**AC servo motor, 180 mm frame, with holding brake and absolute encoder**

**Who needs it**
- We supply machine builders, who bolt the motor to the axes of their own machines.
- Vertical axes must not drop when the power fails, and machines must restart without homing.

**Performance**
- 4.4 kW: 28 N m at 1500 rpm, 70 N m peak, up to 3000 rpm with less torque.
- Runs on our 380 V three-phase drive: at most 20 A continuous, 50 A peak.
- Cogging at most 2 % of rated torque.
- Brake holds 40 N m without power; releases on 24 V DC with at most 40 W. The drive does the stopping.
- Position: at least 20 bits a turn, and 10,000 turns counted with the machine off.
- Shaft load 1470 N radial at the middle of the shaft end, with 490 N axial. Bearing life 20,000 h at 1500 rpm.

**Must fit**
- Flange 180 mm square, pilot 114.3 h7 x 3.2 mm, four 13.5 mm holes on a 200 mm circle.
- M12 cap screws go in from the motor side.
- Shaft end 35 h6, reaching 79 mm from the mounting face, DIN 6885 key 10 x 8 x 63, M12 centre thread.
- Existing cable sets, plugged in from above: power (4 pins, 41 mm square flange, holes 32 mm apart), brake (2 pins, 17 and 13 mm), encoder (7 pins, 32 and 25 mm; its cable carries a 3.6 V backup cell).

**Size and surroundings**
- At most 370 mm behind the mounting face and 170 mm above the shaft axis; otherwise inside the flange's square.
- At most 35 kg.
- -20 to 40 °C, still air. Body IP65 with plugs fitted, shaft exit IP54.

**Business**
- 3,000 a year.
- Factory cost at most 600 euros. Processes and suppliers are open.

---

### What the ratings ask of a 180 mm frame

28 N m x 157 rad/s is 4.4 kW. Inside the 180 mm square, wall and fins leave room for a 160 mm stator. I take a 100 mm bore and a 100 mm stack. The shear at the bore is 28 / (2π x 0.05² x 0.1) = 18 kPa; peak torque makes it 45 kPa. Whether the body sheds the heat in still air, without a fan, has to be worked out before release.

The bearings' middles lie 21.5 and 187.5 mm behind the mounting face. With 1470 N at 39.5 mm in front of it, the front bearing carries 1470 x 227/166 = 2,010 N and the rear one 540 N. At its 35 mm shoulder the shaft sees 1470 x 34.5 mm = 51 N m, or 12 MPa; tripled by the notch, that is still far under C45's 250 MPa or so in fatigue.

### Layout choices

| Choice | Rival | Why the rival loses |
|---|---|---|
| Rotor drives the shaft directly | Smaller motor with 3:1 gearing | It must turn at 9000 rpm for 3000 at the shaft, and adds tooth play |
| Rear bearing between rotor and brake | Bearing behind the brake | The span grows from 166 to about 254 mm; the rotor sags 2.7 times as far on a uniform shaft |
| Cross-shaped body | Square body | It covers the M12 screws; the cross leaves 12.5 mm from hole centre to barrel, for a head of 9 mm radius |
| One extrusion for both housings | Two castings | Two sets of tools; the cost aim decides |
| Encoder on a flat spring | Encoder bolted solid | Run-out and growth of the shaft would load its bearings |

### Getting the copper into closed slots

Twelve slots and ten poles allow one short coil on each tooth. A winding needle would need a corridor of about 4 mm between coils, costing each side 1.6 of its 7.9 mm, or 20 % of the copper. So I wind bobbins beforehand. The teeth hang together as a star, joined at the bore by 0.6 mm bridges. The bobbins slide on from outside, and a yoke ring is pressed over the tips. The bridges leak an estimated 4 % of the flux.

Each coil has 54 turns of 1.4 mm wire. I estimate 112 V per 1000 rpm, so 336 V at 3000 rpm, under the drive's 380 V before the winding's inductive drop; the torque left there has to be worked out. The 112 V give √3 x 112/104.7 = 1.85 N m per ampere. I estimate 16.5 A at rated load and, with saturation, 43 A at peak. With 48 turns the peak would be 43 x 54/48 = 48 A, almost at the limit.

A coil is 196 g of wire: 14.2 m, 0.21 ohm hot. Two in series and two paths leave a phase at 0.21 ohm, so the copper gives off 3 x 16.5² x 0.21 = 172 W.

Cogging repeats every 360/60 = 6°. Four magnet rows, each turned 1.5° from the last, spread over one period. At 3000 rpm a 16 g magnet pulls outward with 0.016 x 0.047 x 314² = 74 N, or 0.12 MPa over its 25 x 24 mm; glue, which bears several, and a 0.5 mm glass wrap hold it. The running gap is 1 mm.

### Fits that survive a warm aluminium body

Aluminium outgrows steel by about 0.011 mm per metre and kelvin.

- **Stator:** shrunk in 0.25 to 0.30 mm tight. At 110 °C, 0.011 x 0.16 x 90 = 0.16 mm is lost, and 0.09 remains. A 6 mm pin also keys it: 70 N m at 80 mm is 875 N, or 31 MPa in shear.
- **Front bearing, 6209:** fixed. Its seat may open 0.06 mm over 60 K, so a steel ring clamps the outer race.
- **Rear bearing, 6207:** floats against a wave washer. An O-ring round it resists creep.

With the rotor's weight and the washer's 250 N, the front bearing's equivalent load is 0.56 x 2,060 + 1.8 x 740 = 2.5 kN. For a 33 kN catalogue rating, (33/2.5)³ = 2,300 million turns, or 25,500 h at 1500 rpm. With the shaft down, the rotor's 9 kg add to the thrust instead: 0.56 x 2,010 + 1.8 x 830 = 2.62 kN, or 22,200 h.

### A brake that closes when power fails

Eight springs press with about 1,400 N. Two lining faces at 51 mm mean radius, with friction of 0.35, hold 2 x 0.35 x 1,400 x 0.051 = 50 N m. At a friction of 0.2 they would hold only 29 N m, so each brake's torque has to be tested.

The coil has 780 turns of 0.56 mm wire, 0.325 m each: 17.7 ohm, so 24²/17.7 = 33 W. At -20 °C copper keeps only 0.84 of that resistance: 14.9 ohm, or 39 W. With 720 turns it would be 42 W, over the limit, for hardly any change in ampere-turns. The wire is 0.61 mm over its enamel, so 33 turns lie side by side, and 24 layers take 14.6 of the channel's 15.3 mm. Only 1 W is to spare, so the winding has to be tried on the bobbin and measured cold. I estimate a pull of 1,950 N, hot and at 21.6 V. Three sleeves set the 0.3 mm air gap.

### Encoder, seals and leads

The encoder is a bought, calibrated unit on a 1:10 taper. Between front bearing and taper, 0.27 m grows 0.18 mm differently over 60 K. With 0.5 mm of tolerance, a spring of an estimated 1.6 N/mm adds only about 1 N along the shaft. A lip seal keeps brake dust out.

Every housing joint has an O-ring with 2 mm cord in a 1.5 mm gland, squeezed 25 %. Flat gaskets seal cap and connectors. The 40 mm shaft seal runs at 6.3 m/s at 3000 rpm.

Three 2.5 mm² phase leads leave the connection board through a grommet; earth has its own screw. The brake coil's leads cross a sheet guard above the disc to a socket. Seven encoder wires are folded in the cap.

### Pieces and how they are made

| Pieces | Material | Process and what it asks |
|---|---|---|
| Stator and brake housings | 6063-T6 | Extruded: one constant section, then bored |
| Flange, middle and rear plates | 6061-T6 | Forged: drafted pockets; turned seats |
| Encoder cap | A380 | Die-cast: thin drafted walls |
| Laminations, three kinds | M400-50A | Stamped, 600,000 of each a year |
| Tooth and brake bobbins | PBT-GF30 | Moulded: slides form the channels |
| Shaft, brake hub | C45 | Turned; journals ground, hub hobbed |
| Magnet body | S235 | Turned and milled |
| Armature, brake plate | S235 | Laser-cut, ground flat |
| Brake disc | C45 | Laser-cut, broached, ground |
| Balance plates | 304 | Laser-cut, bored |
| Sleeves | 303 | Turned: non-magnetic beside the coil |
| Encoder spring | 301 strip | Laser-cut, polished |

Bearings, seals, magnets, encoder, connectors and screws are bought. A flange milled from a 180 x 180 x 34 mm block would start at 3.0 kg; forging leaves less to cut.

### Assembly and service

1. Wind, join and shrink in the stator; pour the resin.
2. Build the rotor with both bearings, brake hub and flange, then guide it in on a jig.
3. Fit the middle plate over the 48 mm hub through its 50 mm bore.
4. Build up the brake; add brake housing and rear plate with eight long M8 screws.
5. Set the encoder to the rotor's electrical angle; close the cap.

Four M4 screws open the encoder. Reaching the brake means removing the encoder and the long screws, which also hold the middle plate.

### Check against the brief

| Target | Verdict |
|---|---|
| 28 and 70 N m, 3000 rpm, 4.4 kW | To be tested, with winding temperature |
| 20 A, 50 A | Estimated 16.5 and 43 A; to be tested |
| Cogging 2 % | To be tested |
| Brake 40 N m | Met by calculation at the linings' least friction, 0.35: 50 N m; each brake to be tested |
| Brake release, 40 W | 33 W at 20 °C; the 39 W at a -20 °C start isn't sure within the wire's tolerance: to be measured cold, and release to be tested |
| 20 bits, 10,000 turns | Met: 23 bits, 65,536 turns on the cable's backup cell |
| Shaft loads, 20,000 h | Met by calculation: 22,200 h at the front bearing, shaft down |
| Flange, shaft, screws from behind, cable sets | Met to the brief's sizes; the receptacles' threads and pin order to be checked with the cable sets |
| 370 mm behind, 170 mm above | Met: 331 and 150 mm, over the dust caps |
| Otherwise inside the square | Met: 180 mm |
| 35 kg | Estimated 30 kg; to be weighed |
| -20 to 40 °C, IP65, IP54 | To be tested |
| 600 euros, 3,000 a year | Neither is shown: quotes and cycle times are needed before release; the shared extrusion, identical coils and bought encoder serve both |

Trade-offs, some still open:

- No sensor sits in the winding, so the drive must limit its heating; the buyer has yet to say whether it can. The PBT bobbins may set the temperature limit before the class F wire does: their hottest spot has to be worked out, and the plastic changed if it is too hot.
- The bearing seats have no steel liners.
- The phase leads are soldered to their receptacle.
- The brake spline's 0.15 mm of play at 22.5 mm radius lets a held shaft move 0.4°. Above 25 N m, the armature's 0.6 mm of play on its sleeves adds 0.5°. I have to ask the buyer whether 0.9° will do.

design.py (build123d, millimetres) builds the pieces and their assembly, and ends with product, the parts list, where each made piece names the folder of its shop programs. Its other words: bodies: what moves as one, the first standing still; joins: how the copies of a body hold; joints: a tree, each at 0 in the pose drawn; after: joints that move first; stops: copies that meet at the end of a range; springs: their two ends; cables: drawn only; order: each copy with the way it comes from, and how far; show: about six seconds of the product at work; stands: false if it is held, hung or bolted down; mounted: what a wall, door or bench holds; carries: the load of its use; yearly: how many are made in a year; spec: the ratings, loads, sizes and flows of such a product; drives: what moves each axis; tools: tool points with their payload; tolerances: datums, sizes and fits that matter, by piece. Part 1 of 3:

FILE: design.py
"""AC servo motor, 180 mm frame, 4.4 kW, 28 N m at 1500 rpm, with holding brake and absolute encoder.

Pieces on the shaft's line are built about their own z, which points to the drive end, with y up.
A station (Z_...) is a distance along the shaft from the mounting face.
"""
from functools import cache
from math import cos, radians, sin, sqrt, tan

from build123d import *


# ---- Frame: the outline that housings and plates share
FRAME = 180
HALF = FRAME / 2
ARM = 113                  # width of each finned side
BARREL_R, RECESS_R = 87.5, 3.5   # the barrel shows in the four corner recesses
FIN_ROOT_R = 87
FIN_T, EDGE_FIN_T, FIN_R = 2, 2.6, 0.6
FINS = (0, 5, 11, 17, 24, 31.5, 39.5, 47.5)   # from the middle of a side; the underside is like the sides
STRIP = 48                 # flat top for connectors and labels
GROOVE, GROOVE_PITCH, WALL_GROOVES, BARREL_GROOVES = 0.5, 1.8, 11, 7
TIE_AT, TIE_BOSS_R = (78, 47), 7              # M8 screws, two at each corner
TIES = [(sx * a, sy * b) for a, b in (TIE_AT, TIE_AT[::-1]) for sx in (1, -1) for sy in (1, -1)]
EXTRUDED_BORE = 157
TIE_WEB = (17, 15.5, 82.5)                    # length, width, reach: joins each screw boss solidly to barrel and fins
DOWEL_D, DOWEL_OUT, DOWEL_AT = 4, 4, (0, 85)  # clocks each joint
DOWEL_SEAT, DOWEL_HOLE, DOWEL_HOLE_DEPTH = 6, 4.3, 4.6
SEAT_D, SEAT_DEPTH = 161, 7.5                 # register at each end of a housing
SPIGOT_D, SPIGOT_L = SEAT_D - 0.04, 7
GLAND_D, GLAND_W, GLAND_AT, CORD = 158, 2.65, 1.6, 2   # groove for O-ring 158 x 2
LEAD = 0.5                 # lead-in chamfers
EDGE = 0.3                 # break of the cut edges that a hand meets
BOND = 0.05                # play of a bonded seat
DRAFT, RIB_T, POCKET_R, POCKET_CORNER = 5, 4, 73.5, 4.5   # forged pockets
GASKET_T, GASKET_GAP = 1, 0.8                 # flat gaskets, free and squeezed
PITCH = {2: 0.4, 2.5: 0.45, 3: 0.5, 4: 0.7, 5: 0.8, 6: 1, 8: 1.25, 12: 1.75}
CLEAR = {2: 2.2, 2.5: 2.9, 3: 3.4, 4: 4.5, 5: 5.5, 6: 6.6, 8: 9}
TAP_DRILL = {2: 1.6, 2.5: 2.05, 3: 2.5, 4: 3.3, 5: 4.2, 6: 5, 8: 6.8, 12: 10.2}

# ---- Stations
FLANGE_T, HOUSING_L, MIDDLE_T, BRAKE_HOUSING_L, REAR_T, CAP_L = 20, 172, 10, 73, 9, 46
Z_HOUSING = -FLANGE_T
Z_MIDDLE = Z_HOUSING - HOUSING_L
Z_BRAKE = Z_MIDDLE - MIDDLE_T
Z_REAR = Z_BRAKE - BRAKE_HOUSING_L
Z_ENCODER = Z_REAR - REAR_T
Z_CAP = Z_ENCODER - GASKET_GAP

# ---- Bearings and lip seals: bore, outside, width
FRONT_BEARING, REAR_BEARING = (45, 85, 19), (35, 72, 17)
FRONT_SEAL, REAR_SEAL = (40, 55, 7), (20, 35, 7)
Z_FRONT_BEARING, Z_REAR_BEARING, Z_FRONT_SEAL = -12, Z_MIDDLE + 13, 2
Z_RETAINER = Z_FRONT_BEARING - FRONT_BEARING[2]
WAVE_GAP = 2
CREEP_CORD, CREEP_GROOVE = 2.5, (76, 3.15)   # an O-ring round the floating bearing keeps it from creeping in its warm seat: diameter and width of the groove

# ---- Front flange
EAR_T, CORNER_D, CORNER_BLEND = 17, 232, 10
EAR_BREAK_FROM = ARM / 2 + 2   # the break of an ear's back edge stops short of the step beside it
PILOT_D, PILOT_H, MOUNT_PCD, MOUNT_D = 114.3, 3.2, 200, 13.5   # the standard face of the 180 frame, pilot h7
TIE_CBORE, TIE_CBORE_DEPTH, FRONT_TIE_L, REAR_TIE_L, TIE_THREAD = 14, 9, 30, 110, 21
RETAINER_D, RETAINER_BORE, RETAINER_T, RETAINER_R, RETAINER_NIP = 108, 76, 6, 48.5, 0.3
RETAINER_CBORE, RETAINER_SCREW_Z, BONDED_SEAL = 9.5, -2, (5.7, 9, 1)

# ---- Stator: 12 slots. The teeth hang together as a star; ready-wound bobbins slide on from outside, and the yoke ring is pressed over the tips
SLOTS, SHEET, SHEETS = 12, 0.5, 200
STACK = SHEET * SHEETS
Z_STACK = Z_HOUSING - 32
Z_STACK_END = Z_STACK - STACK
STATOR_D, STATOR_BORE, SHRINK_FIT = 160, 100, 0.1
# The housing's H7 bore is shrunk on at 170 C, 0.25 to 0.3 tight, and is still 0.09 tight at 110 C. Of that, only SHRINK_FIT is drawn
YOKE_BLANK_D = 160.3   # the yoke as it is stamped, +0/-0.01
STATOR_PIN, PIN_NOTCH = (6, 12), (6.1, 2.5)   # through the housing, under the rating label; it runs in a notch of the yoke, and clocks and keys the stator
TOOTH_W, SHOE, YOKE, TOOTH_TIP = 14, 51.5, 70.5, 72   # SHOE, YOKE and TOOTH_TIP: along a tooth, from the axis
BRIDGE, BRIDGE_W, TOOTH_FIT = 0.6, 3.5, 0.02   # the bridges close the slots at the bore; they saturate, and cost 4% of the flux
HALF_SLOT = tan(radians(180 / SLOTS))
LINER_T, LINER_LAP, CUFF = 0.25, 4, 3   # the paper laps round both cheeks, and stands out of the stack at each end
WINDOW, COIL_CORE, SADDLE_T, CHEEK_T, CHEEK_H, MOULD_DRAFT = (TOOTH_W + 0.1, STACK + 1), 8.05, 2.3, 1, 13.5, 0.6
ROOT_R, MOUTH_R = CHEEK_T / 2, 1.5 * CHEEK_T   # a bobbin's inside corners, and the outside of each at the window's mouths
INSULATOR_FROM, INSULATOR_TO = SHOE + LINER_T + 0.05, YOKE - LINER_T - 0.15
COIL_FROM, COIL_TO, COIL_GAP = INSULATOR_FROM + CHEEK_T, INSULATOR_TO - CHEEK_T, 0.4
COIL_LAYERS = (10, 10, 10, 10, 8, 5, 1)   # turns, from the tooth outward; all twelve coils are wound alike, and the connection board sets their polarity
WIRE_D, TAIL_AT = 1.5, (65, 11.5)   # the wire over its enamel
PEG_W, PEG_H, PEG_AT = 2, 3, INSULATOR_TO - CHEEK_T / 2
RING_BOARD_D, RING_BOARD_BORE, RING_BOARD_T = 155, 103, 2
Z_RING_BOARD = Z_STACK_END - CHEEK_H
PHASE_PADS = {"U": (-8, 57), "V": (0, 57), "W": (8, 57)}

# ---- Rotor: 10 poles in 4 offset rows
POLES, ROWS, SKEW = 10, 4, 1.5
CORE_D, CORE_BORE, MAGNET_T, MAGNET_ARC, WRAP_T = 90, 48, 3.5, 30, 0.5
CORE_HOLE_D, CORE_HOLE_R = 8, 36
BALANCE_D, BALANCE_T, BALANCE_HOLE = 96, 5, 6

# ---- Shaft: end 35 h6 x 79; keys to DIN 6885 A: width, height, length, depth in the shaft, station of the middle
SHAFT_D, SHAFT_OUT, END_THREAD = 35, 79, 25
OUTPUT_KEY = (10, 8, 63, 5, 37.5)
ROTOR_KEY = (14, 9, STACK, 5.5, Z_STACK - STACK / 2)
COLLAR_D, HUB_BORE, HUB_L, Z_HUB = 54, 25, 30, Z_BRAKE - 29
HUB_FIT = 0.04                                          # H7/s6: the brake hub is shrunk on, and carries 130 N m without its key
HUB_KEY = (8, 7, 28, 4, Z_HUB - HUB_L / 2)
FRONT_CLIP, HUB_CLIP = (42.5, 1.75, 52), (23.9, 1.2, 30)   # DIN 471: groove, thickness, outside
TAPER_D, TAPER_L, Z_TAPER = 9, 10, Z_ENCODER - 1        # 1:10, for the encoder

# ---- Brake: spring-applied, 24 V
BRAKE_D, BRAKE_BORE, BODY_T, AIR_GAP = 148, 50, 36, 0.3
COIL_GROOVE, GROOVE_DEPTH, BOBBIN_T, BOBBIN_L = (42, 60), 27, 1.5, 24
NOTCH_W, NOTCH_DEPTH = 8, 10
SPRINGS, SPRING_R, SPRING_D, SPRING_WIRE, SPRING_FREE, SPRING_POCKET = 8, 33.5, 10.5, 1.8, 33, (11, 24)
SPRING_L = SPRING_POCKET[1] + AIR_GAP
ARMATURE_T, DISC_T, LINING_T, PLATE_T = 7.6, 3.6, 2, 5.6   # all ground flat; the sleeves leave the air gap over armature, disc, linings and their film
FILM = 0.05   # adhesive film under each lining, cured in a press that closes on stops at the lined disc's thickness, within 0.02
LINED_T = DISC_T + 2 * (FILM + LINING_T)
DISC_D, LINING_BORE, ARMATURE_BORE, PLATE_BORE = 120, 84, 52, 70
BRAKE_SCREW_R, SLEEVE_D, GUIDE_W, HEAD_NOTCH_W = 67, 10, 10.6, 12
SLEEVE_L = AIR_GAP + ARMATURE_T + LINED_T
MODULE, TEETH, BACKLASH, TOOTH_LEAD = 1.5, 30, 0.15, (3, 2)   # TOOTH_LEAD: chamfer on the ends of the hub's teeth, deep and long
Z_ARMATURE = Z_BRAKE - BODY_T - AIR_GAP
Z_DISC = Z_ARMATURE - ARMATURE_T - LINING_T - FILM
Z_PLATE = Z_ARMATURE - ARMATURE_T - LINED_T
GUARD_W, GUARD_T, GUARD_FOOT, GUARD_ROOF, GUARD_L = 24, 1, 55, 69, 20   # the lead guard roofs the disc's rim; FOOT and ROOF: above the shaft
GUARD_SCREW_Y, GUARD_SCREW_X = 63.5, 8
BRAKE_PLUG, BRAKE_PLUG_Y, SOCKET, SOCKET_FOOT_T = (5.6, 4, 7), 59, (9, 11, 7), 2
Z_GUARD = Z_PLATE - PLATE_T
Z_SOCKET = Z_GUARD - GUARD_T

# ---- Encoder: a closed, calibrated unit with its own bearings, on a spring mount
ENCODER_D, ENCODER_L, ENCODER_FOOT, ENCODER_HUB_D = 48, 18, (6, 2), 15
ENCODER_SCREW_SEAT, TAPER_ROOM, ENCODER_THREAD = 15.5, 1.5, 6.5   # TAPER_ROOM: beyond the shaft's end, so that only the cone seats
LEAF_T, LEAF_SIDE, LEAF_ARM, LEAF_SLOT, LEAF_PAD, LEAF_BORE, LEAF_EAR_R = 0.3, 42, 1, (34, 1.5), 6.4, 18, 33
LEAF_SCREW_R = (LEAF_SIDE - LEAF_ARM) / 2
ENCODER_PLUG, PLUG_AT, PLUG_DEPTH, SHROUD_H = (12, 4.2, 7), (0, 14), 5, 3

# ---- Encoder cap
CAP_R, CAP_WALL, CAP_DRAFT = 39, 3, 1.5
CAP_FINS, CAP_FIN_PITCH, CAP_FIN_T, CAP_FIN_OUT = 11, 4, 1.4, 42
BOSS_W, BOSS_TOP, BOSS_WALL = 38, 50.5, 5
CAP_FOOT, CAP_FOOT_T, CAP_SCREW_AT = 84, 5, 34
CAP_PILOT_D, CAP_PILOT_BORE, CAP_PILOT_H = 75, 60, 4   # the encoder's spring stands on this ring, and floats over its hollow
Z_ENCODER_BODY = Z_ENCODER - CAP_PILOT_H - LEAF_T

# ---- Connectors: station, flange square, hole spacing, flange thickness, hole under it
POWER = (-168.5, 41, 32, 4, 28)
BRAKE = (-252, 17, 13, 2, 10)
SIGNAL = (-311, 32, 25, 3.5, 21)
POWER_RISER_H, RISER_WALL, RISER_CORNER_R, BRAKE_RISER_H, BRAKE_CORNER_R = 33, 3, 3, 11, 1
LEAD_SLOT, Z_LEAD_SLOT, EARTH_AT = (24, 12), Z_MIDDLE + 14, (-7, POWER[0] + 12)
LEAD_BUSH = (7.6, BRAKE[4] + 0.2, 11)   # bore, outside, length; lines the hole for the brake leads
GROMMET_WALL, GROMMET_L, PORT_BOSS_R = 1.2, 9, 5.2
TOOTH_WASHER, EARTH_WASHER = (3.2, 6, GASKET_GAP), (4.3, 8, 0.5)   # those in the riser's gaskets stop the squeeze and earth the riser
POWER_THREAD, BRAKE_THREAD, EARTH_THREAD, WASHER_T = 7, 6.5, 6.4, 1
Y_POWER = HALF + POWER_RISER_H + 2 * GASKET_GAP
Y_BRAKE = HALF + BRAKE_RISER_H + 2 * GASKET_GAP
Y_SIGNAL = BOSS_TOP + GASKET_GAP
POWER_PINS = {"U": (-5.5, 5.5), "V": (5.5, 5.5), "W": (-5.5, -5.5), "PE": (5.5, -5.5)}   # along and across the shaft
RATING_LABEL, BRAKE_LABEL, LABEL_T = (-97, 49, 33), (-225, 24, 40), 0.2   # station, length, width


# ================================================================ shared features

def polar(r, degrees):
    return r * cos(radians(degrees)), r * sin(radians(degrees))


def circle_of(r, count, start=0):
    return [polar(r, start + k * 360 / count) for k in range(count)]


def square_of(side):
    return [(sx * side / 2, sy * side / 2) for sx, sy in ((1, 1), (-1, 1), (-1, -1), (1, -1))]


def half_section(points):
    """A turned profile of (radius, z) corners, to revolve about z."""
    with BuildSketch(Plane.XZ) as section:
        with BuildLine():
            Polyline(*points, close=True)
        make_face()
    return section.sketch


def ring_section(bore, outside, width, bore_lead=0.0, outside_lead=0.0):
    """A ring from z = 0 down to -width, with chamfers on its bore or its outside."""
    a, b, i, o = bore / 2, outside / 2, bore_lead, outside_lead
    corners = [(a, -i), (a + i, 0), (b - o, 0), (b, -o), (b, o - width), (b - o, -width), (a + i, -width), (a, i - width)]
    return half_section(list(dict.fromkeys(corners)))


def drill_depth(size, thread):
    return thread + 2 * PITCH[size]


def blind_hole(d, depth):
    """A drilled hole with its 140 degree point, from z = 0 downward."""
    with BuildPart() as hole:
        revolve(half_section([(0, 0), (d / 2, 0), (d / 2, -depth), (0, -depth - d / 2 * tan(radians(20)))]), Axis.Z)
    return hole.part


def tapped_hole(size, thread):
    with BuildPart() as hole:
        add(blind_hole(TAP_DRILL[size], drill_depth(size, thread)))
        Cylinder(size / 2, thread, align=(Align.CENTER, Align.CENTER, Align.MAX))
    return hole.part


def dowel_seat():
    with BuildPart() as hole:
        add(blind_hole(DOWEL_D - 0.2, DOWEL_SEAT + 0.6))
        Cylinder(DOWEL_D / 2, DOWEL_SEAT, align=(Align.CENTER, Align.CENTER, Align.MAX))
    return hole.part


def back_face(z, x=0, y=0):
    """A place on a face that looks away from the drive end."""
    return Location((x, y, z), (180, 0, 0))


def top_face(y, x, z):
    """A place on a face that looks up."""
    return Location((x, y, z), (-90, 0, 0))


def plate_outline(stock=0.0):
    with BuildSketch() as outline:
        Rectangle(FRAME + 2 * stock, ARM + 2 * stock)
        Rectangle(ARM + 2 * stock, FRAME + 2 * stock)
        Circle(BARREL_R + stock)
        fillet([v for v in outline.vertices() if max(abs(v.X), abs(v.Y)) < BARREL_R], RECESS_R)
    return outline.sketch


def plate_rim():
    """The outline as it is milled, with its corners rounded like the housings' edge fins."""
    with BuildSketch() as rim:
        add(plate_outline())
        fillet([v for v in rim.vertices() if max(abs(v.X), abs(v.Y)) > BARREL_R], FIN_R)
    return rim.sketch


def flange_outline(stock=0.0):
    with BuildSketch() as outline:
        Rectangle(FRAME + 2 * stock, FRAME + 2 * stock)
        Circle(CORNER_D / 2 + stock, mode=Mode.INTERSECT)
        fillet(outline.vertices(), CORNER_BLEND)
    return outline.sketch


def mouths(builder, z, places):
    """The edges of the holes at these places, in the face at z."""
    return [edge for edge in builder.edges().filter_by(GeomType.CIRCLE) if any((edge.arc_center - Vector(*at, z)).length < 0.01 for at in places)]


def spigot(face, way):
    """Corners of a spigot with its O-ring groove, from the shoulder at z = face out to its tip."""
    r, g = SPIGOT_D / 2, GLAND_D / 2
    steps = [(r, 0), (r, GLAND_AT), (g, GLAND_AT), (g, GLAND_AT + GLAND_W), (r, GLAND_AT + GLAND_W), (r, SPIGOT_L - LEAD), (r - LEAD, SPIGOT_L)]
    return [(x, face + way * z) for x, z in steps]


def ribbed_pockets(inner, outer, floor, depth, ribs, bosses=(), start=0):
    """Drafted sectors between radial ribs and round bosses; they open from z = floor over depth (negative: downward)."""
    with BuildSketch(Plane.XY.offset(floor)) as plan:
        Circle(outer)
        Circle(inner, mode=Mode.SUBTRACT)
        with PolarLocations(outer / 2 + 1, ribs, start):
            Rectangle(outer, RIB_T + 2 * abs(depth) * tan(radians(DRAFT)), mode=Mode.SUBTRACT)
        for at, r in bosses:
            with Locations(at):
                Circle(r, mode=Mode.SUBTRACT)
        fillet(plan.vertices(), POCKET_CORNER)
    with BuildPart() as pockets:
        for sector in plan.sketch.faces():
            extrude(sector if sector.normal_at().Z * depth > 0 else -sector, abs(depth), taper=-DRAFT)
        fillet(pockets.edges().filter_by_position(Axis.Z, floor - 0.01, floor + 0.01), POCKET_CORNER / 2)
    return pockets.part


# ================================================================ housings

@cache
def housing_section():
    """The extrusion that both housings are sawn from."""
    edge_fin = (ARM - EDGE_FIN_T) / 2
    with BuildSketch() as section:
        Circle(FIN_ROOT_R)
        for side in (0, 90, 180, 270):
            fins = [(at, FIN_T) for at in FINS if side != 90 or at > STRIP / 2] + [(edge_fin, EDGE_FIN_T)]
            for at, thick in {(way * at, thick) for at, thick in fins for way in (1, -1)}:
                with Locations(Rot(0, 0, side) * Pos(HALF - 15, at)):
                    RectangleRounded(30, thick, FIN_R)
        with Locations((0, HALF - 10)):
            RectangleRounded(STRIP, 20, FIN_R)
        with Locations(*TIES):
            Circle(TIE_BOSS_R)
        with Locations(*[Rot(0, 0, side) * Pos(TIE_WEB[2], way * TIE_AT[1]) for side in (0, 90, 180, 270) for way in (1, -1)]):
            Rectangle(*TIE_WEB[:2], align=(Align.MAX, Align.CENTER))
        with PolarLocations(0, 4):   # finely grooved corner recesses
            add(corner_land())
        with Locations(*[Rot(0, 0, side) * Pos(HALF - 2.5 - k * GROOVE_PITCH, way * ARM / 2)
                         for side in (0, 90, 180, 270) for way in (1, -1) for k in range(WALL_GROOVES)]):
            RegularPolygon(GROOVE, 4, mode=Mode.SUBTRACT)
        step = GROOVE_PITCH / radians(BARREL_R)
        with Locations(*[Rot(0, 0, side + (k - BARREL_GROOVES // 2) * step) * Pos(BARREL_R, 0)
                         for side in (45, 135, 225, 315) for k in range(BARREL_GROOVES)]):
            RegularPolygon(GROOVE, 4, mode=Mode.SUBTRACT)
        Circle(EXTRUDED_BORE / 2, mode=Mode.SUBTRACT)
        with Locations(*TIES):
            Circle(TAP_DRILL[8] / 2, mode=Mode.SUBTRACT)
    return section.sketch


def corner_land():
    with BuildSketch() as land:
        add(plate_outline())
        Circle(BARREL_R + 2, mode=Mode.INTERSECT)
        with Locations((ARM / 2 - 1, ARM / 2 - 1)):
            Rectangle(HALF, HALF, align=Align.MIN, mode=Mode.INTERSECT)
    return land.sketch


def housing_bore(length, rear_depth, shoulder=None):
    """Turned corners of a housing's bore, front to rear; the stator seat starts at shoulder."""
    r, raw = SEAT_D / 2, EXTRUDED_BORE / 2
    front = [(r + 2 * LEAD, 0), (r, -2 * LEAD), (r, -SEAT_DEPTH), (raw, -SEAT_DEPTH)]
    seat = rear_depth - length
    middle = [(raw, shoulder), (STATOR_D / 2, shoulder), (STATOR_D / 2, seat + 2 * LEAD)] if shoulder else [(raw, seat)]
    return front, [*middle, (r, seat), (r, 2 * LEAD - length), (r + 2 * LEAD, -length)]


STATOR_HOUSING_BORE = housing_bore(HOUSING_L, Z_STACK_END - Z_MIDDLE - 2 * LEAD, Z_STACK - Z_HOUSING)
BRAKE_HOUSING_BORE = housing_bore(BRAKE_HOUSING_L, SEAT_DEPTH)


def make_stator_housing():
    with BuildPart() as housing:
        extrude(housing_section(), -HOUSING_L)
        revolve(half_section([(0, 0), *STATOR_HOUSING_BORE[0], *STATOR_HOUSING_BORE[1], (0, -HOUSING_L)]), Axis.Z, mode=Mode.SUBTRACT)
        with Locations(*[(x, y, z) for x, y in TIES for z in (-TIE_THREAD / 2, TIE_THREAD / 2 - HOUSING_L)]):
            Cylinder(4, TIE_THREAD, mode=Mode.SUBTRACT)
        with Locations(Pos(*DOWEL_AT), back_face(-HOUSING_L, *DOWEL_AT)):
            add(blind_hole(DOWEL_HOLE, DOWEL_HOLE_DEPTH), mode=Mode.SUBTRACT)
        with BuildSketch(Plane(top_face(HALF, 0, Z_LEAD_SLOT - Z_HOUSING))):   # way for the phase leads
            SlotOverall(*LEAD_SLOT)
        extrude(amount=-14, mode=Mode.SUBTRACT)
        with Locations(*[top_face(HALF, x, POWER[0] + z - Z_HOUSING) for x, z in square_of(POWER[2])]):
            add(tapped_hole(3, POWER_THREAD), mode=Mode.SUBTRACT)
        with Locations(top_face(HALF, EARTH_AT[0], EARTH_AT[1] - Z_HOUSING)):   # earth screw
            add(tapped_hole(4, EARTH_THREAD), mode=Mode.SUBTRACT)
        with Locations(top_face(HALF, 0, RATING_LABEL[0] - Z_HOUSING)):   # stator pin
            Hole(STATOR_PIN[0] / 2, STATOR_PIN[1])
    return housing.part


def make_brake_housing():
    with BuildPart() as housing:
        extrude(housing_section(), -BRAKE_HOUSING_L)
        revolve(half_section([(0, 0), *BRAKE_HOUSING_BORE[0], *BRAKE_HOUSING_BORE[1], (0, -BRAKE_HOUSING_L)]), Axis.Z, mode=Mode.SUBTRACT)
        with Locations(*TIES):
            Hole(CLEAR[8] / 2)
        with Locations(Pos(*DOWEL_AT), back_face(-BRAKE_HOUSING_L, *DOWEL_AT)):
            add(blind_hole(DOWEL_HOLE, DOWEL_HOLE_DEPTH), mode=Mode.SUBTRACT)
        with Locations(top_face(HALF, 0, BRAKE[0] - Z_BRAKE)):   # way for the brake leads
            Hole(BRAKE[4] / 2, 14)
        with Locations(*[top_face(HALF, x, BRAKE[0] + z - Z_BRAKE) for x, z in square_of(BRAKE[2])]):
            add(tapped_hole(2, BRAKE_THREAD), mode=Mode.SUBTRACT)
    return housing.part


# ================================================================ flange and plates

FLANGE_BOSS_END = Z_RETAINER + RETAINER_NIP
FLANGE_PILOT = [(PILOT_D / 2 - LEAD, PILOT_H), (PILOT_D / 2, PILOT_H - LEAD), (PILOT_D / 2, 0)]
FLANGE_SEAL_BORE = [(FRONT_SEAL[1] / 2 + 2 * LEAD, PILOT_H), (FRONT_SEAL[1] / 2, PILOT_H - 2 * LEAD), (FRONT_SEAL[1] / 2, Z_FRONT_SEAL - FRONT_SEAL[2]),
                    (24, Z_FRONT_SEAL - FRONT_SEAL[2])]
FLANGE_BEARING_BORE = [(FRONT_BEARING[1] / 2 + 2 * LEAD, FLANGE_BOSS_END), (FRONT_BEARING[1] / 2, FLANGE_BOSS_END + 2 * LEAD), (FRONT_BEARING[1] / 2, Z_FRONT_BEARING),
                       (RETAINER_BORE / 2, Z_FRONT_BEARING), (RETAINER_BORE / 2, -8), (24, -8)]
FLANGE_BOSS_R, FLANGE_FLOOR = 57, -8
RETAINER_SCREWS = circle_of(RETAINER_R, 4)
MOUNT_HOLES = circle_of(MOUNT_PCD / 2, 4, 45)


def flange_pockets():
    """Ribbed recess in the pilot, and the hollow round the bearing boss."""
    mouth = FLANGE_BOSS_END - 3
    lean = (FLANGE_FLOOR - mouth) * tan(radians(DRAFT))
    with BuildPart() as hollow:
        with BuildSketch(Plane.XZ) as section:
            Polygon((FLANGE_BOSS_R - lean, mouth), (POCKET_R + lean, mouth), (POCKET_R, FLANGE_FLOOR), (FLANGE_BOSS_R, FLANGE_FLOOR), align=None)
            fillet(section.vertices().group_by(Axis.Y)[-1], 5)
        revolve(axis=Axis.Z)
    return [ribbed_pockets(32, 42.5, -2, 8, 4), hollow.part]


def recess_rims():
    """Where the recesses meet the pilot's face."""
    return [face.outer_wire() for face in section(flange_pockets()[0], Plane.XY.offset(PILOT_H), mode=Mode.PRIVATE).faces()]


def make_front_flange():
    with BuildPart() as flange:
        extrude(flange_outline(), -EAR_T)
        chamfer(flange.edges().group_by(Axis.Z)[-1], LEAD)
        chamfer(flange.edges().group_by(Axis.Z)[0], EDGE)
        with BuildSketch(Plane.XY.offset(-EAR_T)):
            Rectangle(FRAME, 2 * EAR_BREAK_FROM)
            Rectangle(2 * EAR_BREAK_FROM, FRAME)
        extrude(amount=EDGE)
        extrude(Pos(0, 0, -EAR_T) * plate_rim(), EAR_T - FLANGE_T)
        chamfer(flange.edges().group_by(Axis.Z)[0], EDGE)
        revolve(half_section([(0, PILOT_H), *FLANGE_PILOT, (0, 0)]), Axis.Z)
        revolve(half_section([(0, -FLANGE_T), *spigot(-FLANGE_T, -1), (POCKET_R, -FLANGE_T - SPIGOT_L), (FLANGE_BOSS_R, FLANGE_BOSS_END), (0, FLANGE_BOSS_END)]), Axis.Z)
        add(flange_pockets(), mode=Mode.SUBTRACT)
        revolve(half_section([(0, PILOT_H), *FLANGE_SEAL_BORE, *FLANGE_BEARING_BORE[::-1], (0, FLANGE_BOSS_END)]), Axis.Z, mode=Mode.SUBTRACT)
        with Locations(*MOUNT_HOLES):
            Hole(MOUNT_D / 2)
        with Locations(*TIES):
            CounterBoreHole(CLEAR[8] / 2, TIE_CBORE / 2, TIE_CBORE_DEPTH)
        with Locations(*[(x, y, PILOT_H) for x, y in RETAINER_SCREWS]):
            CounterBoreHole(CLEAR[5] / 2, RETAINER_CBORE / 2, PILOT_H - RETAINER_SCREW_Z + BONDED_SEAL[2])
        with Locations(back_face(-FLANGE_T, *DOWEL_AT)):
            add(dowel_seat(), mode=Mode.SUBTRACT)
        chamfer(mouths(flange, 0, MOUNT_HOLES + TIES) + mouths(flange, -EAR_T, MOUNT_HOLES) + mouths(flange, PILOT_H, RETAINER_SCREWS), EDGE)
        chamfer([edge for wire in recess_rims() for edge in flange.edges() if wire.distance_to(edge @ 0.5) < 0.01], EDGE)
    return flange.part


MIDDLE_BOSS_END = Z_REAR_BEARING - Z_MIDDLE
MIDDLE_FLOOR = MIDDLE_BOSS_END - REAR_BEARING[2] - WAVE_GAP
MIDDLE_BOSS = [(45, SPIGOT_L), (45, MIDDLE_BOSS_END)]
MIDDLE_BORE = [(REAR_BEARING[1] / 2 + 2 * LEAD, MIDDLE_BOSS_END), (REAR_BEARING[1] / 2, MIDDLE_BOSS_END - 2 * LEAD),
               (REAR_BEARING[1] / 2, MIDDLE_FLOOR), (BRAKE_BORE / 2, MIDDLE_FLOOR), (BRAKE_BORE / 2, -MIDDLE_T)]   # the web passes over the brake hub
CREEP_AT = MIDDLE_BOSS_END - REAR_BEARING[2] / 2
BRAKE_REGISTER = [(BRAKE_D / 2 + LEAD, -MIDDLE_T - SPIGOT_L), (BRAKE_D / 2, -MIDDLE_T - SPIGOT_L + LEAD), (BRAKE_D / 2, -MIDDLE_T)]
BRAKE_MOUNTS, BRAKE_SLEEVES = circle_of(BRAKE_SCREW_R, 3), circle_of(BRAKE_SCREW_R, 3, 60)


def middle_pockets():
    """Ribbed hollow round the bearing boss."""
    return [ribbed_pockets(43, POCKET_R, -5, 20, 6, [(at, 8.5) for at in BRAKE_MOUNTS])]


def make_middle_plate():
    with BuildPart() as plate:
        extrude(plate_rim(), -MIDDLE_T)
        chamfer(plate.faces().filter_by(Axis.Z).edges(), EDGE)
        revolve(half_section([(0, 0), *spigot(0, 1), *MIDDLE_BOSS, (0, MIDDLE_BOSS_END)]), Axis.Z)
        revolve(half_section([*spigot(-MIDDLE_T, -1), *BRAKE_REGISTER]), Axis.Z)
        add(middle_pockets(), mode=Mode.SUBTRACT)
        revolve(half_section([(0, MIDDLE_BOSS_END), *MIDDLE_BORE, (0, -MIDDLE_T)]), Axis.Z, mode=Mode.SUBTRACT)
        with Locations((0, 0, CREEP_AT)):
            Cylinder(CREEP_GROOVE[0] / 2, CREEP_GROOVE[1], mode=Mode.SUBTRACT)
        with Locations(*TIES):
            Hole(CLEAR[8] / 2)
        with Locations(*BRAKE_MOUNTS):
            Hole(3)
        with Locations(DOWEL_AT):
            Hole(DOWEL_D / 2)
    return plate.part


REAR_SEAL_BORE = [(REAR_SEAL[1] / 2 + 2 * LEAD, SPIGOT_L), (REAR_SEAL[1] / 2, SPIGOT_L - 2 * LEAD), (REAR_SEAL[1] / 2, SPIGOT_L - REAR_SEAL[2]),
                  (13, SPIGOT_L - REAR_SEAL[2]), (13, -REAR_T)]
CAP_PILOT = [(CAP_PILOT_D / 2 - 0.03, -REAR_T), (CAP_PILOT_D / 2 - 0.03, LEAD - REAR_T - CAP_PILOT_H), (CAP_PILOT_D / 2 - LEAD, -REAR_T - CAP_PILOT_H),
             (CAP_PILOT_BORE / 2, -REAR_T - CAP_PILOT_H), (CAP_PILOT_BORE / 2, -REAR_T)]
CAP_SCREWS, LEAF_EARS = square_of(2 * CAP_SCREW_AT), circle_of(LEAF_EAR_R, 2)
CAP_THREAD = 9.5


def rear_pockets():
    """Ribbed hollow round the seal boss."""
    return [ribbed_pockets(23.5, POCKET_R, -4, 13, 4, [(at, 7) for at in CAP_SCREWS], start=45)]


def make_rear_plate():
    with BuildPart() as plate:
        extrude(plate_rim(), -REAR_T)
        chamfer(plate.faces().filter_by(Axis.Z).edges(), EDGE)
        revolve(half_section([(0, 0), *spigot(0, 1), (0, SPIGOT_L)]), Axis.Z)
        revolve(half_section(CAP_PILOT), Axis.Z)
        add(rear_pockets(), mode=Mode.SUBTRACT)
        revolve(half_section([(0, SPIGOT_L), *REAR_SEAL_BORE, (0, -REAR_T)]), Axis.Z, mode=Mode.SUBTRACT)
        with Locations(*TIES):
            Hole(CLEAR[8] / 2)
        with Locations(*[back_face(-REAR_T, *at) for at in CAP_SCREWS]):
            add(tapped_hole(4, CAP_THREAD), mode=Mode.SUBTRACT)
        with Locations(*LEAF_EARS):
            Hole(1.5)
        with Locations(DOWEL_AT):
            add(dowel_seat(), mode=Mode.SUBTRACT)
    return plate.part


def make_bearing_retainer():
    with BuildPart() as retainer:
        revolve(ring_section(RETAINER_BORE, RETAINER_D, RETAINER_T), Axis.Z)
        with Locations(*RETAINER_SCREWS):
            Hole(2.5)
    return retainer.part


# ================================================================ encoder cap and risers

def cap_foot_outline():
    with BuildSketch() as foot:
        RectangleRounded(CAP_FOOT + 2, CAP_FOOT + 2, 8)
        with Locations((0, BOSS_TOP / 2)):
            Rectangle(BOSS_W + 4, BOSS_TOP)
    return foot.sketch


def cap_casting(stock=0.0):
    """The cap as it leaves the die, with stock on the mouth and on the connector face."""
    lean = tan(radians(1))
    with BuildPart() as cap:
        with BuildSketch(Plane.XY.offset(-CAP_L)):
            Circle(CAP_R)
            with Locations((0, (BOSS_TOP + stock) / 2)):
                Rectangle(BOSS_W, BOSS_TOP + stock)
        extrude(amount=CAP_L - CAP_FOOT_T, taper=-1)
        with BuildSketch(Plane.XY.offset(-CAP_L)):
            for side in (0, 180, 270):
                with Locations(*[Rot(0, 0, side) * Pos(CAP_FIN_OUT - 5.5, (k - CAP_FINS // 2) * CAP_FIN_PITCH) for k in range(CAP_FINS)]):
                    RectangleRounded(11, CAP_FIN_T, 0.5)
        extrude(amount=CAP_L - CAP_FOOT_T, taper=-0.6)
        with BuildSketch(Plane.XY.offset(-CAP_FOOT_T)):
            RectangleRounded(CAP_FOOT + 2, CAP_FOOT + 2, 8)
            with Locations((0, (BOSS_TOP + stock + CAP_L * lean) / 2)):
                Rectangle(BOSS_W + 4, BOSS_TOP + stock + CAP_L * lean)
        extrude(amount=CAP_FOOT_T + stock, taper=-2)
        add(cap_room(), mode=Mode.SUBTRACT)
    return cap.part


def cap_room():
    with BuildPart() as room:
        with BuildSketch(Plane.XY.offset(CAP_WALL - CAP_L)) as floor:
            Circle(CAP_R - CAP_WALL - 0.2)
            with Locations((0, (BOSS_TOP - BOSS_WALL - 1) / 2)):
                Rectangle(BOSS_W - 2 * CAP_WALL - 1, BOSS_TOP - BOSS_WALL - 1)
            fillet(floor.vertices().filter_by_position(Axis.Y, 20, BOSS_TOP), 1.6)
        extrude(amount=CAP_L, taper=-CAP_DRAFT)
        fillet(room.edges().group_by(Axis.Z)[0], 1)
    return room.part


def make_encoder_cap():
    with BuildPart() as cap:
        add(cap_casting())
        split(bisect_by=Plane.XZ.offset(-BOSS_TOP), keep=Keep.TOP)
        r = CAP_PILOT_D / 2
        revolve(half_section([(0, 0), (r, 0), (r, -CAP_PILOT_H), (0, -CAP_PILOT_H)]), Axis.Z, mode=Mode.SUBTRACT)
        with Locations(*CAP_SCREWS):
            Hole(CLEAR[4] / 2)
        with Locations(top_face(BOSS_TOP, 0, SIGNAL[0] - Z_CAP)):
            Hole(SIGNAL[4] / 2, BOSS_WALL + 3)
            with Locations(*square_of(SIGNAL[2])):
                Hole(1.5, BOSS_WALL + 3)
    return cap.part


CAP_GASKET_BORE = CAP_PILOT_D + 0.5


def cap_gasket_plan():
    with BuildSketch() as plan:
        add(cap_foot_outline())
        Circle(CAP_GASKET_BORE / 2, mode=Mode.SUBTRACT)
        with Locations(*CAP_SCREWS):
            Circle(CLEAR[4] / 2, mode=Mode.SUBTRACT)
    return plan.sketch


def make_cap_gasket():
    with BuildPart() as gasket:
        extrude(cap_gasket_plan(), GASKET_T)
    return gasket.part


def riser_section():
    with BuildSketch() as section:
        RectangleRounded(POWER[1], POWER[1], RISER_CORNER_R)
        with BuildSketch(mode=Mode.SUBTRACT) as room:   # hollow, with a screw port in each corner
            Rectangle(POWER[1] - 2 * RISER_WALL, POWER[1] - 2 * RISER_WALL)
            with Locations(*square_of(POWER[2])):
                Circle(PORT_BOSS_R, mode=Mode.SUBTRACT)
            fillet(room.vertices(), 1.5)
        with Locations(*square_of(POWER[2])):
            Circle(CLEAR[3] / 2, mode=Mode.SUBTRACT)
    return section.sketch


def make_power_riser():
    with BuildPart() as riser:
        extrude(riser_section(), POWER_RISER_H)
    return riser.part


def make_brake_riser():
    with BuildPart() as riser:
        with BuildSketch():
            RectangleRounded(BRAKE[1], BRAKE[1], BRAKE_CORNER_R)
        extrude(amount=BRAKE_RISER_H)
        Hole(BRAKE[4] / 2)
        with Locations(*square_of(BRAKE[2])):
            Hole(CLEAR[2] / 2)
    return riser.part


def make_label(size):
    with BuildPart() as label:
        with BuildSketch():
            RectangleRounded(size[1], size[2], 2)
        extrude(amount=LABEL_T)
    return label.part


# ================================================================ stator

def slot_punch():
    """A slot of the star, from its bridge out past the tips of the teeth; it lies along x."""
    half = radians(180 / SLOTS)
    to_slot = lambda u, v: (u * cos(half) + v * sin(half), v * cos(half) - u * sin(half))
    flank = TOOTH_W / 2
    side = [(STATOR_BORE / 2 + BRIDGE, -BRIDGE_W / 2), to_slot(SHOE, SHOE * HALF_SLOT - BRIDGE_W / 2 / cos(half)), to_slot(SHOE, flank),
            to_slot(TOOTH_TIP - LEAD, flank), to_slot(TOOTH_TIP + LEAD, flank - 2 * LEAD), ((TOOTH_TIP + LEAD) / cos(half), 0)]
    with BuildSketch() as slot:
        Polygon(*side, *[(x, -y) for x, y in side[-2::-1]], align=None)
    return slot.sketch


def twelve_sides(apothem):
    """A polygon with a side square to each tooth."""
    with BuildSketch() as polygon:
        RegularPolygon(apothem, SLOTS, major_radius=False, rotation=180 / SLOTS)
    return polygon.sketch


def make_stator_lamination():
    with BuildPart() as sheet:
        with BuildSketch():
            add(twelve_sides(TOOTH_TIP))
            Circle(STATOR_BORE / 2, mode=Mode.SUBTRACT)
            with PolarLocations(0, SLOTS, 180 / SLOTS):
                add(slot_punch(), mode=Mode.SUBTRACT)
        extrude(amount=SHEET)
    return sheet.part


def yoke_opening():
    """The inside of the yoke ring, with a notch for the tip of each tooth."""
    with BuildSketch() as opening:
        add(twelve_sides(YOKE))
        with PolarLocations(TOOTH_TIP, SLOTS):
            Rectangle(TOOTH_TIP - SHOE, TOOTH_W - TOOTH_FIT, align=(Align.MAX, Align.CENTER))
    return opening.sketch


def pin_notch():
    with BuildSketch() as notch:
        with Locations((0, STATOR_D / 2 - PIN_NOTCH[1])):
            Rectangle(PIN_NOTCH[0], PIN_NOTCH[1] + 1, align=(Align.CENTER, Align.MIN))
    return notch.sketch


def make_yoke_lamination():
    with BuildPart() as sheet:
        with BuildSketch():
            Circle((STATOR_D + SHRINK_FIT) / 2)
            add([yoke_opening(), pin_notch()], mode=Mode.SUBTRACT)
        extrude(amount=SHEET)
    return sheet.part


def coil_side(u):
    """Half the width of a coil, u along its tooth."""
    return u * HALF_SLOT - COIL_GAP


def make_slot_liner():
    """Closes one side of a wound bobbin, so that two of them part neighbouring coils."""
    inner, outer = ([(INSULATOR_FROM - t, coil_side(INSULATOR_FROM) - LINER_LAP), (INSULATOR_FROM - t, coil_side(INSULATOR_FROM - t) + t),
                     (INSULATOR_TO + t, coil_side(INSULATOR_TO + t) + t), (INSULATOR_TO + t, coil_side(INSULATOR_TO) - LINER_LAP)] for t in (0, LINER_T))
    with BuildPart() as liner:
        with BuildSketch():
            Polygon(*inner, *outer[::-1], align=None)
        extrude(amount=STACK / 2 + CUFF, both=True)
    return liner.part


def insulator_blank():
    """Tube and cheeks of a bobbin, without the window for its tooth."""
    lean, saddle = tan(radians(MOULD_DRAFT)), STACK / 2 + SADDLE_T
    with BuildPart() as blank:
        for face, way, half in ((INSULATOR_FROM, 1, coil_side(INSULATOR_FROM)), (INSULATOR_TO, -1, coil_side(COIL_TO))):
            with BuildSketch():
                inside = face + way * CHEEK_T
                Polygon(*[(face, half), (face, -half), (inside, -half), (inside + way * half * lean, 0), (inside, half)][::way], align=None)
            extrude(amount=STACK / 2 + CHEEK_H, both=True)
        fillet(blank.edges().filter_by(Axis.X), 5)
        with BuildSketch(Plane.YZ.offset(INSULATOR_FROM)) as tube:
            end = [(COIL_CORE, saddle), (0, saddle + COIL_CORE * lean), (-COIL_CORE, saddle)]
            Polygon(*end, *[(-v, -z) for v, z in end], align=None)
            fillet([corner for corner in tube.vertices() if abs(corner.X) > 1], 1.8)
        extrude(amount=INSULATOR_TO - INSULATOR_FROM)
        fillet([edge for edge in blank.edges(Select.NEW) if COIL_FROM < edge.center().X < COIL_TO and edge.bounding_box().size.X < CHEEK_T], ROOT_R)
        with Locations(*[(PEG_AT, 0, way * (STACK / 2 + CHEEK_H + PEG_H / 2)) for way in (1, -1)]):   # either one locates the connection board
            Box(CHEEK_T, PEG_W, PEG_H)
    return blank.part


def insulator_window():
    """Wider at the end that goes on the tooth first."""
    with BuildPart() as window:
        with BuildSketch(Plane.YZ.offset(INSULATOR_TO)):
            RectangleRounded(*WINDOW, ROOT_R)
        extrude(amount=INSULATOR_FROM - INSULATOR_TO, taper=-0.5)
    return window.part


def make_tooth_insulator():
    """The bobbin of a tooth that lies along x; z = 0 is the middle of the stack."""
    with BuildPart() as insulator:
        add(insulator_blank())
        add(insulator_window(), mode=Mode.SUBTRACT)
        cheeks = insulator.faces().filter_by(Axis.X).sort_by(Axis.X)
        fillet([edge for cheek in (cheeks[0], cheeks[-1]) for edge in cheek.inner_wires()[0].edges()], MOUTH_R)
    return insulator.part


def coil_turns(grow=0.0):
    """The outside of a tooth's winding, wider toward the yoke; z = 0 is the middle of the stack."""
    with BuildPart() as turns:
        for u in (COIL_FROM - grow, COIL_TO + grow):
            half = coil_side(u) + grow
            build = half - COIL_CORE
            with BuildSketch(Plane.YZ.offset(u)):
                RectangleRounded(2 * half, STACK + 2 * (SADDLE_T + build), build + SADDLE_T - 0.2)
        loft(ruled=True)
    return turns.part


def make_stator_coil():
    with BuildPart() as coil:
        add(coil_turns())
        add(insulator_blank(), mode=Mode.SUBTRACT)
        with BuildSketch(Plane.XY.offset(-STACK / 2 - SADDLE_T)):   # both ends of the wire, out to the rear through the connection board
            with Locations(TAIL_AT, (TAIL_AT[0], -TAIL_AT[1])):
                Circle(WIRE_D / 2)
        extrude(amount=SADDLE_T - CHEEK_H - RING_BOARD_T - 1)
    return coil.part


def make_potting(outside, length, front):
    """Resin round the end turns, from the stack's face (z = 0) outward."""
    with BuildPart() as resin:   # and also soaks the coils and fills the slots
        revolve(Pos(0, 0, length) * ring_section(STATOR_BORE + 0.4, outside, length, outside_lead=2 * LEAD), Axis.Z)
        with BuildSketch():   # room of the liners' cuffs
            add(twelve_sides(YOKE))
            add(twelve_sides(SHOE), mode=Mode.SUBTRACT)
        extrude(amount=CUFF, mode=Mode.SUBTRACT)
        with PolarLocations(0, SLOTS):
            add(Pos(0, 0, -STACK / 2) * coil_turns(0.15), mode=Mode.SUBTRACT)
            add(Pos(0, 0, -STACK / 2) * insulator_blank(), mode=Mode.SUBTRACT)
            if not front:
                with Locations(TAIL_AT, (TAIL_AT[0], -TAIL_AT[1])):
                    Hole(WIRE_D / 2)
    return resin.part


COIL_TAILS = [(TAIL_AT[0] * cos(a) - way * TAIL_AT[1] * sin(a), TAIL_AT[0] * sin(a) + way * TAIL_AT[1] * cos(a))
              for a in (radians(k * 360 / SLOTS) for k in range(SLOTS)) for way in (-1, 1)]
PEGS = circle_of(PEG_AT, SLOTS)
TAIL_HOLE, PEG_HOLE, PHASE_HOLE = 1.8, 2.4, 2.4


def make_connection_board():
    with BuildPart() as board:
        with BuildSketch():
            Circle(RING_BOARD_D / 2)
            Circle(RING_BOARD_BORE / 2, mode=Mode.SUBTRACT)
            for places, d in ((COIL_TAILS, TAIL_HOLE), (PEGS, PEG_HOLE), (PHASE_PADS.values(), PHASE_HOLE)):
                with Locations(*places):
                    Circle(d / 2, mode=Mode.SUBTRACT)
        extrude(amount=RING_BOARD_T)
    return board.part


# ================================================================ rotor but for the shaft's end

Z_REAR_SEAT_END = Z_REAR_BEARING - REAR_BEARING[2] - 1
Z_TAPER_END = Z_TAPER - TAPER_L
SHAFT_STEPS = [   # diameter, from, to, lead-in at the end that faces away from the collar
    (SHAFT_D, SHAFT_OUT, 5, 1), (FRONT_SEAL[0], 5, Z_FRONT_BEARING + 6, 1), (FRONT_BEARING[0] + 0.01, Z_FRONT_BEARING + 6, Z_RETAINER, LEAD),
    (COLLAR_D, Z_RETAINER, Z_STACK + BALANCE_T, 0),
    (CORE_BORE + 0.05, Z_STACK + BALANCE_T, Z_STACK_END - BALANCE_T - 2, 1), (42, Z_STACK_END - BALANCE_T - 2, Z_REAR_BEARING, LEAD),
    (REAR_BEARING[0] + 0.01, Z_REAR_BEARING, Z_REAR_SEAT_END, LEAD), (32, Z_REAR_SEAT_END, Z_HUB, LEAD),
    (HUB_BORE + HUB_FIT, Z_HUB, Z_HUB - HUB_L - 4, LEAD), (REAR_SEAL[0], Z_HUB - HUB_L - 4, Z_REAR - 5, 1)]
SHAFT_FRONT = [p for d, a, b, c in SHAFT_STEPS[:3] for p in ((d / 2 - c, a), (d / 2, a - c), (d / 2, b))] + [(COLLAR_D / 2, Z_RETAINER)]
SHAFT_REAR = [(COLLAR_D / 2, SHAFT_STEPS[3][2])] + [p for d, a, b, c in SHAFT_STEPS[4:] for p in ((d / 2, a), (d / 2, b + c), (d / 2 - c, b))] + [
    (TAPER_D / 2 + (Z_REAR - 5 - Z_TAPER) / 20, Z_REAR - 5), (TAPER_D / 2 - TAPER_L / 20, Z_TAPER_END)]
CLIP_GROOVES = [(FRONT_CLIP[0], Z_FRONT_BEARING, FRONT_CLIP[1] + 0.1), (HUB_CLIP[0], Z_HUB - HUB_L - HUB_CLIP[1] - 0.1, HUB_CLIP[1] + 0.1)]   # diameter, from, width
KEYWAYS = [(OUTPUT_KEY, SHAFT_D), (ROTOR_KEY, CORE_BORE), (HUB_KEY, HUB_BORE)]
TAPER_THREAD = 11


def key_floor(key, shaft):
    return top_face(shaft / 2 - key[3], 0, key[4]) * Rot(0, 0, 90)

def make_shaft():
    with BuildPart() as shaft:
        revolve(half_section([(0, SHAFT_OUT), *SHAFT_FRONT, *SHAFT_REAR, (0, Z_TAPER_END)]), Axis.Z)
        for d, z, width in CLIP_GROOVES:
            revolve(Pos(0, 0, z + width) * ring_section(d, COLLAR_D, width), Axis.Z, mode=Mode.SUBTRACT)
        for key, d in KEYWAYS:
            with BuildSketch(Plane(key_floor(key, d))):
                SlotOverall(key[2], key[0])
            extrude(amount=key[1], mode=Mode.SUBTRACT)
        with Locations((0, 0, SHAFT_OUT)):
            add(tapped_hole(12, END_THREAD), mode=Mode.SUBTRACT)
        with Locations(back_face(Z_TAPER_END)):
            add(tapped_hole(4, TAPER_THREAD), mode=Mode.SUBTRACT)
    return shaft.part


CORE_KEYWAY = (ROTOR_KEY[0] + 0.1, CORE_BORE / 2 + ROTOR_KEY[1] - ROTOR_KEY[3] + 0.3)   # width, top
CORE_HOLES = circle_of(CORE_HOLE_R, POLES)
BALANCE_BORE = [(CORE_BORE / 2 + LEAD, 0), (CORE_BORE / 2, -LEAD), (CORE_BORE / 2, -BALANCE_T)]


def make_rotor_lamination():
    with BuildPart() as sheet:
        with BuildSketch():
            Circle(CORE_D / 2)
            Circle(CORE_BORE / 2, mode=Mode.SUBTRACT)
            Rectangle(*CORE_KEYWAY, align=(Align.CENTER, Align.MIN), mode=Mode.SUBTRACT)
            with Locations(*CORE_HOLES):
                Circle(CORE_HOLE_D / 2, mode=Mode.SUBTRACT)
        extrude(amount=SHEET)
    return sheet.part


def make_balance_plate():
    with BuildPart() as plate:
        revolve(half_section([(BALANCE_D / 2, 0), *BALANCE_BORE, (BALANCE_D / 2, -BALANCE_T)]), Axis.Z)
        with Locations(*CORE_HOLES):   # for balancing weights
            Hole(BALANCE_HOLE / 2)
    return plate.part


def make_magnet():
    with BuildPart() as magnet:
        revolve(Rot(0, 0, -MAGNET_ARC / 2) * ring_section(CORE_D, CORE_D + 2 * MAGNET_T, STACK / ROWS - 0.2), Axis.Z, MAGNET_ARC)
    return magnet.part


def make_ring(bore, outside, width, bore_lead=0.0):
    with BuildPart() as ring:
        revolve(ring_section(bore, outside, width, bore_lead), Axis.Z)
    return ring.part


# ================================================================ brake

SPRING_PLACES = circle_of(SPRING_R, SPRINGS)
SLEEVE_THREAD, SLEEVE_BORE, SLEEVE_LEAD = 16, 6.2, 0.3   # the plate's screws catch before the springs are drawn down
GUARD_SCREWS = [(way * GUARD_SCREW_X, GUARD_SCREW_Y) for way in (1, -1)]
MAGNET_PILOT_R, MAGNET_BODY_R = BRAKE_D / 2 - 0.05, BRAKE_D / 2 - 0.5
MAGNET_PILOT = [(MAGNET_PILOT_R - LEAD, 0), (MAGNET_PILOT_R, -LEAD), (MAGNET_PILOT_R, -10)]
MAGNET_OUTSIDE = [(MAGNET_BODY_R - LEAD, -BODY_T), (MAGNET_BODY_R, LEAD - BODY_T), (MAGNET_BODY_R, MAGNET_PILOT[-1][1])]
MAGNET_BORE = [(BRAKE_BORE / 2 + LEAD, -BODY_T), (BRAKE_BORE / 2, LEAD - BODY_T), (BRAKE_BORE / 2, 0)]


def make_magnet_body():
    with BuildPart() as body:
        revolve(half_section([*MAGNET_PILOT, *MAGNET_OUTSIDE[::-1], *MAGNET_BORE]), Axis.Z)
        revolve(Pos(0, 0, GROOVE_DEPTH - BODY_T) * ring_section(2 * COIL_GROOVE[0], 2 * COIL_GROOVE[1], GROOVE_DEPTH), Axis.Z, mode=Mode.SUBTRACT)
        with Locations((0, BRAKE_SCREW_R, NOTCH_DEPTH / 2 - BODY_T)):   # way for the coil's leads
            Box(NOTCH_W, 20, NOTCH_DEPTH, mode=Mode.SUBTRACT)
        with Locations(*[back_face(-BODY_T, *at) for at in SPRING_PLACES]):
            Hole(SPRING_POCKET[0] / 2, SPRING_POCKET[1])
        with Locations(*[back_face(-BODY_T, *at) for at in BRAKE_SLEEVES]):
            add(tapped_hole(6, SLEEVE_THREAD), mode=Mode.SUBTRACT)
        with Locations(*BRAKE_MOUNTS):
            Hole(CLEAR[6] / 2)
    return body.part


BOBBIN_BORE, BOBBIN_D = 2 * COIL_GROOVE[0] + 0.4, 2 * COIL_GROOVE[1] - 1.4
BOBBIN_LEAN = 0.3   # draft of the flanges' inner faces
BOBBIN_CORE_R = BOBBIN_BORE / 2 + BOBBIN_T + 0.3
BOBBIN_CHANNEL = [(BOBBIN_D / 2, -BOBBIN_T), (BOBBIN_CORE_R, -BOBBIN_T - BOBBIN_LEAN),
                  (BOBBIN_CORE_R, BOBBIN_T + BOBBIN_LEAN - BOBBIN_L), (BOBBIN_D / 2, BOBBIN_T - BOBBIN_L)]
BOBBIN_BORE_LINE = [(BOBBIN_BORE / 2 + 0.3, -BOBBIN_L), (BOBBIN_BORE / 2, 0)]


def channel_corners(builder):
    return [edge for edge in builder.edges().filter_by(GeomType.CIRCLE) if abs(edge.radius - BOBBIN_CORE_R) < 0.01]


def make_brake_bobbin():
    with BuildPart() as bobbin:
        revolve(half_section([(BOBBIN_D / 2, 0), *BOBBIN_CHANNEL, (BOBBIN_D / 2, -BOBBIN_L), *BOBBIN_BORE_LINE]), Axis.Z)
        fillet(channel_corners(bobbin), BOBBIN_T / 2)
    return bobbin.part


def make_brake_coil():
    with BuildPart() as coil:
        revolve(half_section(BOBBIN_CHANNEL), Axis.Z)
        fillet(channel_corners(coil), BOBBIN_T / 2)
    return coil.part


def notched_plate(bore, notches, holes):
    with BuildSketch() as plan:
        Circle(BRAKE_D / 2)
        Circle(bore / 2, mode=Mode.SUBTRACT)
        for start, width in notches:
            with PolarLocations(BRAKE_SCREW_R + 10, 3, start):
                SlotCenterToCenter(20, width, mode=Mode.SUBTRACT)
        with Locations((0, GUARD_ROOF - GUARD_T + 10)):   # for the lead guard
            RectangleRounded(GUARD_W + 2, 20, 1, mode=Mode.SUBTRACT)
        for place in holes:
            with Locations(place):
                Circle(CLEAR[6] / 2, mode=Mode.SUBTRACT)
    return plan.sketch


def armature_plan():
    return notched_plate(ARMATURE_BORE, [(0, HEAD_NOTCH_W), (60, GUIDE_W)], [])


def brake_plate_plan():
    return notched_plate(PLATE_BORE, [(0, HEAD_NOTCH_W)], BRAKE_SLEEVES)


def make_brake_armature():
    with BuildPart() as armature:
        extrude(armature_plan(), -ARMATURE_T)
    return armature.part


def make_brake_plate():
    with BuildPart() as plate:
        extrude(brake_plate_plan(), -PLATE_T)
        with Locations(*GUARD_SCREWS):
            Hole(1.5)
    return plate.part


def make_lead_guard():
    """Its foot lies on the back of the brake plate (z = 0); its roof carries the brake's leads over the disc and the armature."""
    with BuildPart() as guard:
        with BuildSketch(Plane.YZ) as section:
            Polygon((GUARD_FOOT, 0), (GUARD_FOOT, -GUARD_T), (GUARD_ROOF + GUARD_T, -GUARD_T), (GUARD_ROOF + GUARD_T, GUARD_L), (GUARD_ROOF, GUARD_L), (GUARD_ROOF, 0), align=None)
            fillet(section.vertices().sort_by_distance((GUARD_ROOF, 0, 0))[0], GUARD_T)
            fillet(section.vertices().sort_by_distance((GUARD_ROOF + GUARD_T, -GUARD_T, 0))[0], 2 * GUARD_T)
        extrude(amount=GUARD_W / 2, both=True)
        fillet(guard.edges().filter_by(Axis.Z).group_by(Axis.Y)[0] + guard.edges().filter_by(Axis.Y).group_by(Axis.Z)[-1], 2 * GUARD_T)
        with Locations(*GUARD_SCREWS):
            Hole(CLEAR[3] / 2)
    return guard.part


def make_brake_sleeve():
    with BuildPart() as sleeve:
        revolve(ring_section(SLEEVE_BORE, SLEEVE_D, SLEEVE_L, outside_lead=SLEEVE_LEAD), Axis.Z)
    return sleeve.part


def spline_flanks(root, tip, thicken):
    """Points up both flanks of each involute tooth, 20 degrees; thicken is added on the pitch circle."""
    pitch = MODULE * TEETH / 2
    base = pitch * cos(radians(20))
    involute = lambda r: (t := sqrt(max(r / base, 1) ** 2 - 1)) - radians(Vector(1, t).get_angle(Vector(1, 0)))
    half = lambda r: 90 / TEETH + (thicken / 2 / pitch + involute(pitch) - involute(r)) / radians(1)
    radii = [root + (tip - root) * k / 4 for k in range(5)]
    return [[polar(r, k * 360 / TEETH + way * half(r)) for r in radii[::-way]] for k in range(TEETH) for way in (-1, 1)]


def spline_outline(flanks):
    with BuildSketch() as outline:
        with BuildLine():
            for flank, following in zip(flanks, flanks[1:] + flanks[:1]):
                ThreePointArc(flank[0], flank[2], flank[4])
                Line(flank[4], following[0])
        make_face()
    return outline.sketch


HUB_TIP_R = MODULE * (TEETH + 2) / 2
HUB_KEYWAY_W, HUB_KEYWAY_TOP = HUB_KEY[0] + 0.02, HUB_BORE / 2 + 3.3
DISC_FLANKS = spline_flanks(HUB_TIP_R - 1.85 * MODULE, HUB_TIP_R + 0.3, BACKLASH)
HUB_OUTSIDE = [(HUB_TIP_R - TOOTH_LEAD[0], 0), (HUB_TIP_R, -TOOTH_LEAD[1]), (HUB_TIP_R, TOOTH_LEAD[1] - HUB_L), (HUB_TIP_R - TOOTH_LEAD[0], -HUB_L)]
HUB_INSIDE = [(HUB_BORE / 2 + LEAD, 0), (HUB_BORE / 2, -LEAD), (HUB_BORE / 2, LEAD - HUB_L), (HUB_BORE / 2 + LEAD, -HUB_L)]


def make_brake_hub():
    with BuildPart() as hub:
        revolve(half_section(HUB_OUTSIDE + HUB_INSIDE[::-1]), Axis.Z)
        with BuildSketch():   # gaps between the teeth
            Circle(HUB_TIP_R + 2)
            add(spline_outline(spline_flanks(HUB_TIP_R - 2.25 * MODULE, HUB_TIP_R + 0.2, 0)), mode=Mode.SUBTRACT)
        extrude(amount=-HUB_L, mode=Mode.SUBTRACT)
        Box(HUB_KEYWAY_TOP, HUB_KEYWAY_W, HUB_L, align=(Align.MIN, Align.CENTER, Align.MAX), mode=Mode.SUBTRACT)
    return hub.part


def make_brake_disc():
    with BuildPart() as disc:
        with BuildSketch():
            Circle(DISC_D / 2)
            add(spline_outline(DISC_FLANKS), mode=Mode.SUBTRACT)
        extrude(amount=-DISC_T)
    return disc.part


def make_brake_spring():
    """The room that the coil takes as fitted."""
    with BuildPart() as spring:
        with BuildSketch():
            Circle(SPRING_D / 2)
            Circle(SPRING_D / 2 - SPRING_WIRE, mode=Mode.SUBTRACT)
        extrude(amount=SPRING_L)
    return spring.part


# ================================================================ encoder

LEAF_SCREWS = circle_of(LEAF_SCREW_R, 2, 90)
